**Kick-off: spring-loaded roller chain tensioner, right hand**

Owners of mopeds and light motorcycles keep asking for a tensioner that takes up the slack in the lower chain run as the suspension moves. We will sell one as a spare, 20,000 a year, at a works cost of no more than 6 euros boxed.

**Fits**
- Chains 420 and 520, 6.35 mm between the inner plates, running at up to 10 m/s.
- A lug on the swing arm, 5 to 8 mm thick, with a 10.5 mm hole for an M10 bolt tightened to 40 N m. The tensioner must still move freely at that torque.
- The chain's centre line lies 41 mm outboard of the lug's face. The roller must hold it within 3 mm of that.
- The swing arm is rounded there, about 65 mm across, with its middle 62 mm from the lug's hole. Nothing may be drilled in it or welded to it.

**Does**
- Presses on the chain with 10 to 25 N over at least 40 mm of roller travel.
- Takes chain slaps of 60 N and a side thrust of 20 N at the roller that comes and goes.
- Runs quietly in rain, road salt, grit and chain oil.

**Room and mass**
- Nothing further than 190 mm from the lug's hole, or more than 75 mm outboard of the lug's face, where the chain guard runs.
- 330 g or less with all fixings, since it rides on the swing arm.

**Ourselves**
We are a small maker of metal and rubber motorcycle spares. We have no welding bay, and tooling must pay for itself within a year's sales. Assembly is by hand. The owner fits the tensioner at home with ordinary spanners.

---

**What the chain asks for**

The roller has to follow 40 mm of slack and push with 10 to 25 N all the way. A roller on a swinging arm does this with one plain pivot. A roller on a sliding plunger would need a guide that stays free in grit, so I take the arm.

The arm's length follows from force and room. The 190 mm reach, less a roller flange of 28.5 mm, allows about 160 mm between pivot and axle. I settle on 142 mm. The outermost point is then 170.5 mm from the lug's hole, and 20 degrees of swing move the roller 2 × 142 × sin 10° = 49 mm.

**Where the spring pushes from**

A tension spring needs an anchor on the vehicle, and I may not drill or weld one. A torsion spring can lie round the pivot, between arm and lug, hook on the arm's edge and rest a curved leg on the rounded swing arm. The leg's bow has an inside radius of 33.5 mm, centred 62 mm from the coil's axis, so it cradles the 65 mm section.

I use 3 mm wire in 3.95 turns of 35 mm mean diameter. With the flex of the legs that gives about 29 N mm a degree. Fitted with 70 degrees of wind at the slackest chain and 90 at the tightest, it gives 29 × 70 / 142 = 14.3 N and 29 × 90 / 142 = 18.4 N at the roller. I put the arm's weight and friction at about 3 N, which leaves 11 to 15 N. On a 160 mm arm the slack end would start at 12.7 N and fall just short of 10 N after the same loss.

A stiffer spring with less wind, say 30 to 50 degrees, needs about 61 N mm a degree to start at 13 N. In the same 3 mm wire that gives about 1,230 MPa with the coil's curvature. Mine reaches 32 × 2,610 / (π × 27) = 985 MPa, or 1,050 MPa with the curvature of the coil, and I want to stay under 1,200. The coil is left-handed, so the chain winds it tighter.

**A pivot that stays free at 40 N m**

The bolt must clamp something solid while the arm turns on it. A special shoulder bolt would do, but a turned sleeve on a standard M10 bolt suits the cost aim better. The sleeve has a 13.4 mm journal and a 16 mm collar.

If the 6 mm arm ran directly on the sleeve, 0.1 mm of play would let the roller wander 0.1 / 6 × 142 = 2.4 mm. With 0.6 mm of arm bending and 0.4 mm of the chain's own room, that is more than the whole allowance. So the arm gets a boss with a bore 14 mm long. Between the ends of its bearing lands, 13.6 mm apart, the same play gives 1.0 mm. With no welding bay, the boss's neck goes through the arm and is riveted over. The boss is mild steel S235, which spreads without cracking. Its counterbore runs through the neck and 1 mm beyond, so the reamed bore and the collar's ledge lie behind the riveted metal.

The sleeve is 0.4 mm longer under its collar than the bore, and that is the arm's end play. At 40 N m the bolt pulls about 40,000 / (0.2 × 10) = 20 kN. The sleeve's foot has 46 mm², so it sees 434 MPa. That rules out mild steel, and the sleeve is 42CrMo4. A hardened 20 mm washer spreads the load on the lug and takes the boss's thrust.

**A flat arm**

The cost aim and the tooling limit decide the arm: 6082-T6 aluminium strip, 24 × 6 mm, used at its own width, so that a small two-station die only pierces the axle hole and parts the ends. A shaped outline would need a larger blanking die and leave scrap.

The weak section is beside the boss, where the 18.5 mm hole leaves two webs of 2.75 mm. Side thrust bends them: 20 × 142 / (5.5 × 6² / 6) = 86 MPa, if they carry it all. The metal yields at about 250 MPa, so the webs alone bear 58 N. The riveted boss helps, but by how much is still to be tested. The webs are narrower than the strip is thick, so this hole is drilled.

A 4 mm arm of S355 steel would bring the tensioner to about 360 g, 30 g over the limit. Aluminium of that thickness would carry a pulsing 194 MPa, which leaves it little in hand for fatigue. At 6 mm it carries less than half of that.

The wire hook would wear into the aluminium's edge, so a guard of 0.5 mm steel, 20 mm long, is folded over the edge there and pinched tight. The hook's bend is 9 mm across inside and takes the 7 mm of arm and guard.

**A roller at 4,150 rpm**

The chain's rollers ride on a raised band 46 mm across and 5.5 mm wide, which fits between the 6.35 mm plates. The plates pass on both sides of it, and 57 mm flanges catch a chain that jumps. The roller is 31 mm wide. At 35 mm its band would run 42.9 mm from the lug's face, and up to 45 mm with play and bending. At 10 m/s the roller turns 10 / (π × 0.046) = 69 times a second.

A nylon roller on a plain 12 mm bore, 23 mm long, would rub at 2.6 m/s under 0.091 MPa at 25 N. That makes 0.24 MPa m/s, more than twice what I trust dry nylon with. I use two bought 608-2RS bearings in a moulded roller of oil-proof NBR rubber, 90 Shore A, which is also quieter than a hard roller. The rubber stretches over the outer rings by 0.5 mm, with a shoulder behind each. In a slap the front bearing takes 60 × 12 / 16 = 45 N, plus 20 × 23 / 16 = 29 N from the side thrust, against a static rating of 1,370 N.

Tightened to 15 N m, the axle bolt pulls 15,000 / (0.2 × 8) = 9.4 kN. Its head bears on about 51 mm² of the arm, which sees 184 MPa. At 20 N m it would see 246 MPa, about where the aluminium yields. A steel bush between the inner rings carries the pull, so the balls don't. Small washers at both ends keep the arm and the large shield washer off the outer rings.

The roller's front face is recessed 8 mm for the front washers. The axle bolt's tip then stands 67.4 mm from the lug's face. Without the recess the stack would be 8 mm longer and need a 60 mm bolt, whose tip would stand 77.4 mm out and miss the guard's limit.

**Putting it together**

1. Pinch the guard onto the arm's edge and rivet the boss into the arm from behind, then pass the M8 axle bolt through from behind.
2. Press one bearing into the roller, drop in the bush and press in the other.
3. Fit an inner washer, the roller, the second inner washer, the shield washer, the small washer and the lock nut.
4. Pack the boss with grease and slide in the sleeve from the front, then the M10 bolt. Add the pivot washer and lock nut from behind.
5. Pack the spring loose. The owner has to slip it over the boss before bolting up.

Every steel piece except the bearings is zinc plated. The arm stays bare.

**Check against the brief**

- Chains 420 and 520: met for fit, 0.85 mm of total side room on the band. At 10 m/s the bearings turn at 4,150 rpm, and a 608-2RS allows over 20,000. The rubber band's wear at that speed is to be tested.
- Lug 5 to 8 mm: met. At 8 mm the 50 mm bolt still passes its nut by 6 mm. A 45 mm bolt would pass it by 1 mm, less than a turn of thread.
- Free at 40 N m: met, 0.4 mm of end play, of which the clamped sleeve's shortening takes less than 0.03 mm.
- Chain line 41 ± 3 mm: to be tested. It is 40.9 mm nominal, and about 38.4 to 43.0 mm with end play, tilt, 0.6 mm of arm bending and the chain's own room on the band. That leaves little on the inboard side, and the pieces' tolerances and the rubber's give must still be added.
- Swing arm not drilled or welded: met. The leg only rests on it.
- Travel 40 mm: met, 49 mm.
- Force 10 to 25 N: 11 to 15 N estimated, to be tested. It depends on the owner seating the spring with the full 70 degrees, which the fitting instructions must show. If weight and friction take more than 4.3 N, the spring needs more wind.
- Side thrust 20 N: the arm's webs hold it by calculation, 86 MPa against 250. The arm's fatigue life and the hold of boss, guard and axle bolt in the aluminium are to be tested.
- Slap 60 N: the bearings hold it, 74 N against 1,370. The spring's 18.4 N can't hold the arm against it, so a stop must be added. How far the arm is thrown back is to be tested.
- Reach 190 mm and depth 75 mm: met, 170.5 and 67.4 mm.
- Mass 330 g: met by calculation, at about 306 g. The arm is 59 g of it, the roller's rubber 45 g and all the rest 202 g. The whole is still to be weighed.
- Noise, rain, salt, grit and chain oil: to be tested.
- Ordinary spanners: met, 16 mm across flats on the pivot's bolt and nut.
- Cost 6 euros, and tooling paid back in a year: not costed. Pieces, tools, assembly time and box must be priced before release. Strip at its own width, riveting, and standard bearings and fixings serve it.

Some weak spots stay open. The pivot is greased but has no seal, and needs one at each end unless the grit test shows that grease is enough. The arm has no stop or damper, so a hard slap can wind the spring past 90 degrees. The coil is then already 17.3 mm long in 17.4 mm of room, and if the arm sits back on its end play, the gaps between the turns have to give. The stop must act before about 102 degrees, where the wire reaches 1,200 MPa. The guard also bends the hook's long leg back by 0.5 mm. The boss is a thin arbor for the coil, with about 4.5 mm of space all round when wound. The roller has no sideways adjustment, so if the chain line proves too far inboard, the inner washer behind the roller must be made thicker.

design.py (build123d, millimetres) builds the pieces and their assembly, and ends with product, the parts list, where each made piece names the folder of its shop programs. Its other words: bodies: what moves as one, the first standing still; joins: how the copies of a body hold; joints: a tree, each at 0 in the pose drawn; holds_by: the pair that keeps a setting, or hand, or load; loose: taken away before the rest moves; order: each copy with the way it comes from, and how far; show: about six seconds of the product at work; stands: false if it is held, hung or bolted down; mounted: what a wall, door or bench holds; set: formed after fitting; part_of: the larger machine; yearly: how many are made in a year; spec: the ratings, loads, sizes and flows of such a product.

FILE: design.py
"""Spring-loaded roller chain tensioner, right hand, as it is sold: the spring lies beside it."""
from collections import namedtuple
from math import atan, cos, degrees, radians, sin, tan

from build123d import *


# Arm; its front face is z = 0 of the tensioner, and the pivot is the z axis
CENTRES = 142
ARM_W = 24
ARM_T = 6  # the webs beside the boss see 86 MPa from a side push of 20 N on the roller
ARM_NOSE = 16  # beyond the pivot
ARM_TAIL = 11  # beyond the axle
ARM_END_R = 19
ARM_EDGE_R = 0.4
AXLE_HOLE = 8.4  # ISO 273 fine for M8

# Hook guard: a steel channel pinched over the arm's edge, where the spring's hook would wear the aluminium
GUARD_X = 54  # from the pivot to its middle
GUARD_L = 20
GUARD_REACH = 6  # over both faces of the arm
GUARD_T = 0.5

# Pivot boss, riveted into the arm. The seat runs right through the neck: bearing and thrust face lie behind what is riveted
BOSS_D = 21
BOSS_L = 15  # behind the arm; with the pivot washer it leaves room for the wound coil
BOSS_BORE = 13.5  # reamed H7
NECK_D = 18.5  # as riveted, it fills the arm's drilled hole
RIM_D = 21
RIM_H = 0.7
RIM_R = 0.4
SEAT_D = 16.5  # counterbore for the sleeve's collar
SEAT_DEPTH = ARM_T + 1  # under the arm's face
BORE_L = ARM_T + BOSS_L - SEAT_DEPTH
GROOVE_D = 14.5  # holds grease in the middle of the bearing
GROOVE_W = 4
GROOVE_Z = -SEAT_DEPTH - BORE_L / 2
CHAMFER = 0.2  # broken edges

# Pivot sleeve, clamped at 40 N m through the pivot washer to the vehicle's lug; the boss turns on it between collar and washer
SLEEVE_D = BOSS_BORE - 0.1
SLEEVE_BORE = 10.5  # ISO 273 fine for M10
COUNTERSINK_D = 11.5  # clears the fillet under an ISO 4017 M10 head, 11.2 across at most
COLLAR_D = 16
COLLAR_CHAMFER = 0.5
COLLAR_T = SEAT_DEPTH + RIM_H + 0.5  # keeps the bolt's head off the rim
ARM_PLAY = 0.4  # end play
SLEEVE_L = BORE_L + ARM_PLAY  # under the collar
LUG_T = 6  # left free on the pivot bolt for the vehicle's lug

# Roller: solid oil-proof rubber of 90 Shore A, on two sealed ball bearings; its back face is z = 0
BEARING_BORE, BEARING_D, BEARING_W = 8, 22, 7  # 608-2RS
INNER_RING_D = 12.5
SEAL_BORE = 13  # outer ring, balls and seals are drawn as one
ROLLER_D = 57
ROLLER_W = 31  # holds the band's middle 40.9 from the lug
FLANGE_T = 3  # at the rim
FLANGE_R = 2
FLANGE_DRAFT = 3
TREAD_D = 40
BAND_D = 46
BAND_W = 5.5  # runs inside an ISO 10190 chain 420 or 520 (6.35 between the plates)
RECESS_D = 26
RECESS_DEPTH = 8
BLEND_R = 0.6
HOUSING_D = BEARING_D - 0.5  # the rubber stretches over the outer ring of a 608
ROLLER_BORE = 19  # leaves a shoulder for each outer ring
HUB_L = ROLLER_W - RECESS_DEPTH
BEARING_SPAN = HUB_L - BEARING_W  # from the back bearing to the front one

# Roller bush: keeps the inner rings apart, so that the axle's 15 N m puts no load on the balls
BUSH_D = 12  # bears on the inner ring of a 608 alone
BUSH_BORE = 8.2  # slides on an ISO 4017 M8 bolt
BUSH_L = BEARING_SPAN - BEARING_W

# Torsion spring: left-hand, 29 N mm a degree. On the vehicle the coil lies round the boss, the hook grips the arm's edge
# and the bow cradles the swing arm. It is fitted with 70 degrees of wind at the slackest chain, and works up to 90:
# less the arm's own weight and friction, the roller lifts with 11 to 15 N.
WIRE_D = 3
COIL_R = 17.5  # radii are to the middle of the wire
COIL_PITCH = 3.4  # 0.4 between the turns of a close-wound coil
COIL_ANGLE = 1422
BEND_R = 4.5
KINK_LEG = 9
KINK_ANGLE = 38
BOW_LEG = 24.5
BOW_R = 35
BOW_ANGLE = 103
BOW_END = 25
HOOK_LEG = 51
CORNER_ANGLE = 94
HOOK_REACH = 6
HOOK_R = 6
HOOK_ANGLE = 145
HOOK_END = 9
WIRE_CHAMFER = 0.3  # takes the burr off both tips

# Bought: hexagon bolts of class 8.8, full-height nylon-insert nuts and washers; each bolt passes its nut by a pitch or more
Fastener = namedtuple("Fastener", "d pitch flats head_h nut_hex_h crown_d nut_h")
M8 = Fastener(8, 1.25, 13, 5.3, 6.8, 12.4, 9.5)
M10 = Fastener(10, 1.5, 16, 6.4, 8.4, 15, 11.4)
PIVOT_BOLT_L = 50  # for a lug up to 12 thick
AXLE_BOLT_L = 50
TIP_CHAMFER = 0.6
CROWN_R = 0.9
LIP_W = 1  # a nut's rolled lip
LIP_T = 0.4
CROWN_WALL = 0.6  # round its nylon insert
Washer = namedtuple("Washer", "bore d t")
WASHER = Washer(8.4, 24, 2)  # shields the front bearing
NUT_WASHER = Washer(8.4, 15, 1.6)
INNER_WASHER = Washer(BUSH_BORE, BUSH_D, 2)  # keeps arm and shield off the outer rings
PIVOT_WASHER = Washer(10.5, 20, 2)  # hardened: spreads the sleeve's load on the lug, and takes the boss's thrust

# Places along the two axes
SLEEVE_Z = -SEAT_DEPTH - SLEEVE_L
PIVOT_NUT_Z = SLEEVE_Z - PIVOT_WASHER.t
HEAD_Z = COLLAR_T - SEAT_DEPTH + LUG_T
ROLLER_Z = INNER_WASHER.t
BEARING_ZS = (ROLLER_Z, ROLLER_Z + BEARING_SPAN)
WASHER_Z = ROLLER_Z + HUB_L + INNER_WASHER.t
NUT_Z = WASHER_Z + WASHER.t + NUT_WASHER.t
HEX_TURN = 20

TIP_X, TIP_Z = M10.d / 2 - TIP_CHAMFER, HEAD_Z - PIVOT_BOLT_L
SLOPE = degrees(atan((-ARM_T - M8.head_h - TIP_Z) / (CENTRES + M8.flats / 2 - TIP_X)))
PIVOT = Pos(TIP_X, 0, 0) * Rot(0, SLOPE, 0) * Pos(-TIP_X, 0, -TIP_Z)
AXLE = PIVOT * Pos(CENTRES, 0, 0)
SPRING_PLACE = Pos(115, -108, WIRE_D / 2) * Rot(0, 0, 130)

ON_BASE = (Align.CENTER, Align.CENTER, Align.MIN)


def circles(part, d):
    """The round edges of one diameter, from the lowest up."""
    return part.edges().filter_by(GeomType.CIRCLE).filter_by(lambda e: abs(2 * e.radius - d) < 0.001).sort_by(Axis.Z)


def make_arm():
    with BuildPart() as arm:
        with BuildSketch():
            with Locations((-ARM_NOSE + ARM_END_R, 0), (CENTRES + ARM_TAIL - ARM_END_R, 0)):
                Circle(ARM_END_R)
            with Locations((CENTRES / 2, 0)):
                Rectangle(CENTRES, ARM_W)
                Rectangle(2 * CENTRES, ARM_W, mode=Mode.INTERSECT)
        extrude(amount=-ARM_T)
        fillet(arm.edges().group_by(Axis.Z)[-1], ARM_EDGE_R)
        Hole(NECK_D / 2)
        with Locations((CENTRES, 0)):
            Hole(AXLE_HOLE / 2)
    return arm.part


def make_hook_guard():
    """Drawn in its place on the arm."""
    with BuildPart() as guard:
        with Locations((GUARD_X, -ARM_W / 2 - GUARD_T, -ARM_T / 2)):
            Box(GUARD_L, GUARD_REACH + GUARD_T, ARM_T + 2 * GUARD_T, align=(Align.CENTER, Align.MIN, Align.CENTER))
        fillet(guard.edges().filter_by(Axis.X).group_by(Axis.Y)[0], GUARD_T)
        with Locations((GUARD_X, -ARM_W / 2, -ARM_T / 2)):
            Box(GUARD_L, GUARD_REACH, ARM_T, align=(Align.CENTER, Align.MIN, Align.CENTER), mode=Mode.SUBTRACT)
    return guard.part


def make_pivot_boss():
    """As riveted: the lip round the counterbore is rolled out over the arm's face."""
    with BuildPart() as boss:
        with Locations((0, 0, -ARM_T - BOSS_L)):
            Cylinder(BOSS_D / 2, BOSS_L, align=ON_BASE)
            Cylinder(NECK_D / 2, BOSS_L + ARM_T, align=ON_BASE)
        Cylinder(RIM_D / 2, RIM_H, align=ON_BASE)
        with Locations((0, 0, RIM_H)):
            CounterBoreHole(BOSS_BORE / 2, SEAT_D / 2, RIM_H + SEAT_DEPTH)
        fillet(boss.edges().group_by(Axis.Z)[-1], RIM_R)
        chamfer([circles(boss, BOSS_D)[0], *circles(boss, BOSS_BORE)], CHAMFER)
        with Locations((0, 0, GROOVE_Z)):
            Cylinder(GROOVE_D / 2, GROOVE_W, mode=Mode.SUBTRACT)
    return boss.part


def make_pivot_sleeve():
    with BuildPart() as sleeve:
        Cylinder(SLEEVE_D / 2, SLEEVE_L, align=ON_BASE)
        with Locations((0, 0, SLEEVE_L)):
            Cylinder(COLLAR_D / 2, COLLAR_T, align=ON_BASE)
        chamfer(circles(sleeve, SLEEVE_D)[0], CHAMFER)
        chamfer(circles(sleeve, COLLAR_D)[-1], COLLAR_CHAMFER)
        with Locations((0, 0, SLEEVE_L + COLLAR_T)):
            CounterSinkHole(SLEEVE_BORE / 2, COUNTERSINK_D / 2, counter_sink_angle=90)
    return sleeve.part


def make_roller_bush():
    with BuildPart() as bush:
        Cylinder(BUSH_D / 2, BUSH_L, align=ON_BASE)
        chamfer(circles(bush, BUSH_D), CHAMFER)
        Hole(BUSH_BORE / 2)
    return bush.part


def roller_body():
    """The spool with its band, before recess and bores."""
    rim, tread, band, middle = ROLLER_D / 2, TREAD_D / 2, BAND_D / 2, ROLLER_W / 2
    lean = tan(radians(FLANGE_DRAFT))
    with BuildPart() as body:
        with BuildSketch(Plane.XZ) as half:
            Polygon((0, 0), (rim, 0), (rim, FLANGE_T), (tread, FLANGE_T + (rim - tread) * lean),
                    (tread, middle - BAND_W / 2), (band, middle - BAND_W / 2 + (band - tread) * lean),
                    (band, middle), (0, middle), align=None)
            corners = half.vertices().filter_by(lambda v: 0 < v.Y < middle).sort_by(Axis.Y)
            fillet(corners[:2], FLANGE_R)
            fillet(corners[2:], BLEND_R)
            mirror(about=Plane.XZ.offset(-middle))
        revolve(axis=Axis.Z)
    return body.part


def make_roller():
    with BuildPart() as roller:
        add(roller_body())
        with Locations((0, 0, ROLLER_W)):
            CounterBoreHole(ROLLER_BORE / 2, RECESS_D / 2, RECESS_DEPTH)
        with Locations((0, 0, 0), (0, 0, BEARING_SPAN)):
            Cylinder(HOUSING_D / 2, BEARING_W, align=ON_BASE, mode=Mode.SUBTRACT)
        back_mouth, *_, front_mouth = circles(roller, HOUSING_D)
        fillet([*circles(roller, RECESS_D), back_mouth, front_mouth], BLEND_R)
    return roller.part


def spring_path():
    """The middle of the wire: the bow from the foot of the coil, then the coil and its hooked leg."""
    up, hook = Vector(0, 0, 1), radians(HOOK_ANGLE)
    with BuildLine() as path:
        leg = PolarLine((COIL_R, 0), KINK_LEG, 90)
        kink = JernArc(leg @ 1, leg % 1, BEND_R, -KINK_ANGLE)
        leg = PolarLine(kink @ 1, BOW_LEG, direction=kink % 1)
        bow = JernArc(leg @ 1, leg % 1, BOW_R, -BOW_ANGLE)
        PolarLine(bow @ 1, BOW_END, direction=bow % 1)
        coil = Helix(COIL_PITCH, COIL_PITCH * COIL_ANGLE / 360, COIL_R, lefthand=True)
        leg = PolarLine(coil @ 1, HOOK_LEG, -90 - COIL_ANGLE)
        corner = JernArc(leg @ 1, leg % 1, BEND_R, -CORNER_ANGLE)
        leg = PolarLine(corner @ 1, HOOK_REACH, direction=corner % 1)
        bend = TangentArc(leg @ 1, leg @ 1 + ((leg % 1) * sin(hook) + up * (1 - cos(hook))) * HOOK_R, tangent=leg % 1)
        Line(bend @ 1, bend @ 1 + (bend % 1) * HOOK_END)
    return path.wire()


def make_spring():
    path = spring_path()
    with BuildPart() as spring:
        with BuildSketch(Plane(path @ 0, z_dir=path % 0)):
            Circle(WIRE_D / 2)
        sweep(path=path)
        chamfer(spring.faces().filter_by(GeomType.PLANE).edges(), WIRE_CHAMFER)
    return spring.part


def hexagon(flats, height):
    """A bolt's head or a nut's body, its corners chamfered at 30 degrees on both faces."""
    corner = flats / 2 / cos(radians(30))
    drop = (corner - flats / 2) * tan(radians(30))
    with BuildPart() as body:
        with BuildSketch(Plane.XZ):
            Polygon((0, 0), (flats / 2, 0), (corner, drop), (corner, height - drop), (flats / 2, height), (0, height), align=None)
        revolve(axis=Axis.Z)
        with BuildSketch():
            RegularPolygon(corner, 6)
        extrude(amount=height, mode=Mode.INTERSECT)
    return body.part


def make_bolt(size, length):
    with BuildPart() as bolt:
        with Locations((0, 0, -length)):
            Cylinder(size.d / 2, length, align=ON_BASE)
        chamfer(circles(bolt, size.d)[0], TIP_CHAMFER)
        add(hexagon(size.flats, size.head_h))
    return bolt.part


def make_nut_ring(size):
    """A lock nut's nylon insert, where it sits under the rolled lip."""
    with BuildPart() as ring:
        with Locations((0, 0, size.nut_hex_h)):
            Cylinder(size.crown_d / 2 - CROWN_WALL, size.nut_h - size.nut_hex_h - LIP_T, align=ON_BASE)
        Hole(size.d / 2)
    return ring.part


def make_lock_nut(size):
    with BuildPart() as nut:
        Cylinder(size.crown_d / 2, size.nut_h, align=ON_BASE)
        fillet(circles(nut, size.crown_d)[-1], CROWN_R)
        add(hexagon(size.flats, size.nut_hex_h))
        with Locations((0, 0, size.nut_h)):
            CounterBoreHole(size.d / 2, size.crown_d / 2 - LIP_W, LIP_T)
        add(make_nut_ring(size), mode=Mode.SUBTRACT)
    return nut.part


def make_washer(size):
    with BuildPart() as washer:
        Cylinder(size.d / 2, size.t, align=ON_BASE)
        fillet(circles(washer, size.d)[-1], CHAMFER)
        Hole(size.bore / 2)
    return washer.part


def make_bearing_ring(bore, d):
    with BuildPart() as ring:
        Cylinder(d / 2, BEARING_W, align=ON_BASE)
        Hole(bore / 2)
        chamfer([*circles(ring, BEARING_BORE), *circles(ring, BEARING_D)], CHAMFER)
    return ring.part


if __name__ == "__main__":
    nut_place = AXLE * Pos(0, 0, NUT_Z) * Rot(0, 0, HEX_TURN)
    pivot_nut_place = PIVOT * Pos(0, 0, PIVOT_NUT_Z) * Rot(180, 0, 0)
    assembly = Compound(children=[
        PIVOT * make_arm(),  # Arm-1
        PIVOT * make_hook_guard(),  # Hook guard-1
        PIVOT * make_pivot_boss(),  # Pivot boss-1
        PIVOT * Pos(0, 0, SLEEVE_Z) * make_pivot_sleeve(),  # Pivot sleeve-1
        PIVOT * Pos(0, 0, HEAD_Z) * Rot(0, 0, HEX_TURN) * make_bolt(M10, PIVOT_BOLT_L),  # Pivot bolt-1
        PIVOT * Pos(0, 0, SLEEVE_Z) * Rot(180, 0, 0) * make_washer(PIVOT_WASHER),  # Pivot washer-1
        pivot_nut_place * make_lock_nut(M10),  # Pivot nut-1
        pivot_nut_place * make_nut_ring(M10),  # Pivot nut ring-1
        AXLE * Pos(0, 0, -ARM_T) * Rot(180, 0, 0) * make_bolt(M8, AXLE_BOLT_L),  # Axle bolt-1
        AXLE * make_washer(INNER_WASHER),  # Inner washer-1
        AXLE * Pos(0, 0, WASHER_Z) * Rot(180, 0, 0) * make_washer(INNER_WASHER),  # Inner washer-2
        *[AXLE * Pos(0, 0, z) * make_bearing_ring(BEARING_BORE, INNER_RING_D) for z in BEARING_ZS],  # Bearing inner ring
        *[AXLE * Pos(0, 0, z) * make_bearing_ring(SEAL_BORE, BEARING_D) for z in BEARING_ZS],  # Bearing outer ring
        AXLE * Pos(0, 0, ROLLER_Z + BEARING_W) * make_roller_bush(),  # Roller bush-1
        AXLE * Pos(0, 0, ROLLER_Z) * make_roller(),  # Roller-1
        AXLE * Pos(0, 0, WASHER_Z) * make_washer(WASHER),  # Washer-1
        AXLE * Pos(0, 0, WASHER_Z + WASHER.t) * make_washer(NUT_WASHER),  # Nut washer-1
        nut_place * make_lock_nut(M8),  # Axle nut-1
        nut_place * make_nut_ring(M8),  # Nut ring-1
        SPRING_PLACE * make_spring(),  # Spring-1
    ])

FRONT = PIVOT.z_axis.direction
YELLOW_ZINC = "#c9b458 zinc steel"  # passivated yellow
BLUE_NYLON = "#23267a plastic"
AXLE_NUT = "nylon-insert lock nut ISO 7040 M8, class 8"
PIVOT_NUT = "nylon-insert lock nut ISO 7040 M10, class 8"
BEARING = "BEARING 608-2RS"

product = {
    "name": "Chain tensioner",
    "yearly": 20000,
    "part_of": "motorcycle chain drive",
    "pieces": {
        "Arm": {"folder": "arm", "material": "aluminium 6082-T6", "finish": "aluminium"},
        "Hook guard": {"folder": "hook_guard", "material": "mild steel DC01", "finish": YELLOW_ZINC},
        "Pivot boss": {"folder": "pivot_boss", "material": "mild steel S235", "finish": YELLOW_ZINC, "set": True},
        "Pivot sleeve": {"folder": "pivot_sleeve", "material": "alloy steel 42CrMo4", "finish": YELLOW_ZINC},
        "Roller bush": {"folder": "roller_bush", "material": "free-cutting steel 11SMnPb30", "finish": YELLOW_ZINC},
        "Roller": {"folder": "roller", "material": "rubber NBR", "finish": "black rubber"},
        "Spring": {"folder": "spring", "material": "spring steel", "finish": "zinc steel"},
        "Pivot bolt": {"bought": f"ISO4017 M10x{PIVOT_BOLT_L}", "finish": "zinc steel"},
        "Pivot washer": {"bought": "ISO7089 M10 300 HV", "finish": YELLOW_ZINC},
        "Pivot nut": {"bought": PIVOT_NUT, "material": "steel", "finish": "zinc steel",
                      "threads": [{"male": False, "d": M10.d, "pitch": M10.pitch, "from": [0, 0, 0], "to": [0, 0, M10.nut_hex_h]}]},
        "Pivot nut ring": {"bought": PIVOT_NUT, "material": "PA6", "finish": BLUE_NYLON},
        "Axle bolt": {"bought": f"ISO4017 M8x{AXLE_BOLT_L}", "finish": "zinc steel"},
        "Axle nut": {"bought": AXLE_NUT, "material": "steel", "finish": "zinc steel",
                     "threads": [{"male": False, "d": M8.d, "pitch": M8.pitch, "from": [0, 0, 0], "to": [0, 0, M8.nut_hex_h]}]},
        "Nut ring": {"bought": AXLE_NUT, "material": "PA6", "finish": BLUE_NYLON},
        "Bearing inner ring": {"bought": BEARING, "finish": "steel"},
        "Bearing outer ring": {"bought": BEARING, "finish": "steel", "grams": 8},
        "Inner washer": {"bought": "bearing spacer washer 8.2 x 12 x 2, hardened steel", "material": "steel", "finish": "zinc steel"},
        "Nut washer": {"bought": "small washer ISO 7092 M8, 15 x 1.6", "material": "steel", "finish": "zinc steel"},
        "Washer": {"bought": "large or penny washer ISO7093 M8, 24 x 2, zinc steel", "material": "mild steel", "finish": YELLOW_ZINC},
    },
    "bodies": {
        # one body once they are drawn up on the lug; as sold, the sleeve can slide LUG_T along the bolt
        "pivot": ["Pivot sleeve-1", "Pivot bolt-1", "Pivot washer-1", "Pivot nut-1", "Pivot nut ring-1"],
        "arm": ["Arm-1", "Hook guard-1", "Pivot boss-1", "Axle bolt-1", "Inner washer-1", "Inner washer-2", "Bearing inner ring-1",
                "Bearing inner ring-2", "Roller bush-1", "Washer-1", "Nut washer-1", "Axle nut-1", "Nut ring-1"],
        "roller": ["Roller-1", "Bearing outer ring-1", "Bearing outer ring-2"],
        "spring": ["Spring-1"],
    },
    "joins": [["Pivot boss-1", "Arm-1", "stake"], ["Hook guard-1", "Arm-1", "crimp"],
              ["Nut ring-1", "Axle nut-1", "crimp"], ["Pivot nut ring-1", "Pivot nut-1", "crimp"],
              ["Bearing outer ring-1", "Roller-1", "press"], ["Bearing outer ring-2", "Roller-1", "press"]],
    "joints": [
        # the arm has no stop and, as sold, swings freely; on the vehicle the spring holds it against the chain
        {"name": "swing", "type": "hinge", "on": "pivot", "moves": "arm", "at": PIVOT.position, "axis": FRONT, "holds_by": "load"},
        {"name": "roll", "type": "hinge", "on": "arm", "moves": "roller", "at": AXLE.position, "axis": FRONT},
        {"name": "take spring", "type": "slide", "on": "pivot", "moves": "spring", "at": SPRING_PLACE.position,
         "axis": [0, -1, 0], "range": [0, 160], "loose": True},
    ],
    "order": [
        {"put": ["Arm-1"]},
        {"put": ["Hook guard-1"], "from": [0, -1, 0], "travel": 10},  # then pinched tight
        {"put": ["Pivot boss-1"], "from": -FRONT, "travel": 10},  # already plated, the arm bare; spread and rolled over like a tubular rivet
        {"put": ["Axle bolt-1"], "from": -FRONT, "travel": 55},
        {"put": ["Inner washer-1"], "from": FRONT, "travel": 50},
        {"group": "roller", "steps": [
            {"put": ["Roller-1"]},
            {"put": ["Bearing inner ring-1", "Bearing outer ring-1"], "from": -FRONT, "travel": 15},
            {"put": ["Roller bush-1"], "from": FRONT, "travel": 35},
            {"put": ["Bearing inner ring-2", "Bearing outer ring-2"], "from": FRONT, "travel": 20}]},
        {"put": ["@roller"], "from": FRONT, "travel": 50},
        {"put": ["Inner washer-2"], "from": FRONT, "travel": 20},
        {"put": ["Washer-1"], "from": FRONT, "travel": 20},
        {"put": ["Nut washer-1"], "from": FRONT, "travel": 20},
        {"put": ["Axle nut-1", "Nut ring-1"], "from": FRONT, "travel": 20},
        {"put": ["Pivot sleeve-1"], "from": FRONT, "travel": 25},  # with groove and seat packed with grease
        {"put": ["Pivot bolt-1"], "from": FRONT, "travel": 50},
        {"put": ["Pivot washer-1"], "from": -FRONT, "travel": 25},
        {"put": ["Pivot nut-1", "Pivot nut ring-1"], "from": -FRONT, "travel": 25},
        {"put": ["Spring-1"], "from": [0, 0, 1], "travel": 40},  # laid beside it
    ],
    "show": [
        {"move": {"swing": 45, "roll": 360}, "seconds": 2},
        {"move": {"swing": 20, "roll": 720}, "seconds": 1.2},
        {"move": {"swing": 40, "roll": 1080}, "seconds": 1.2},
        {"move": {"swing": 0, "roll": 1440}, "seconds": 1.6},
    ],
    "stands": False,
    "mounted": ["Pivot sleeve-1", "Pivot bolt-1"],  # in use, on the vehicle's lug
    "spec": {
        "grams": 306,
        "mates": [["Pivot bolt-1", "M10"]],
        "loads": [{"on": "Roller-1", "newtons": 60, "way": [0, -1, 0]},  # a slap of the chain: a short blow, met by the arm's inertia
                  {"on": "Roller-1", "newtons": 20, "way": -FRONT}],  # its side thrust on the band
    },
}
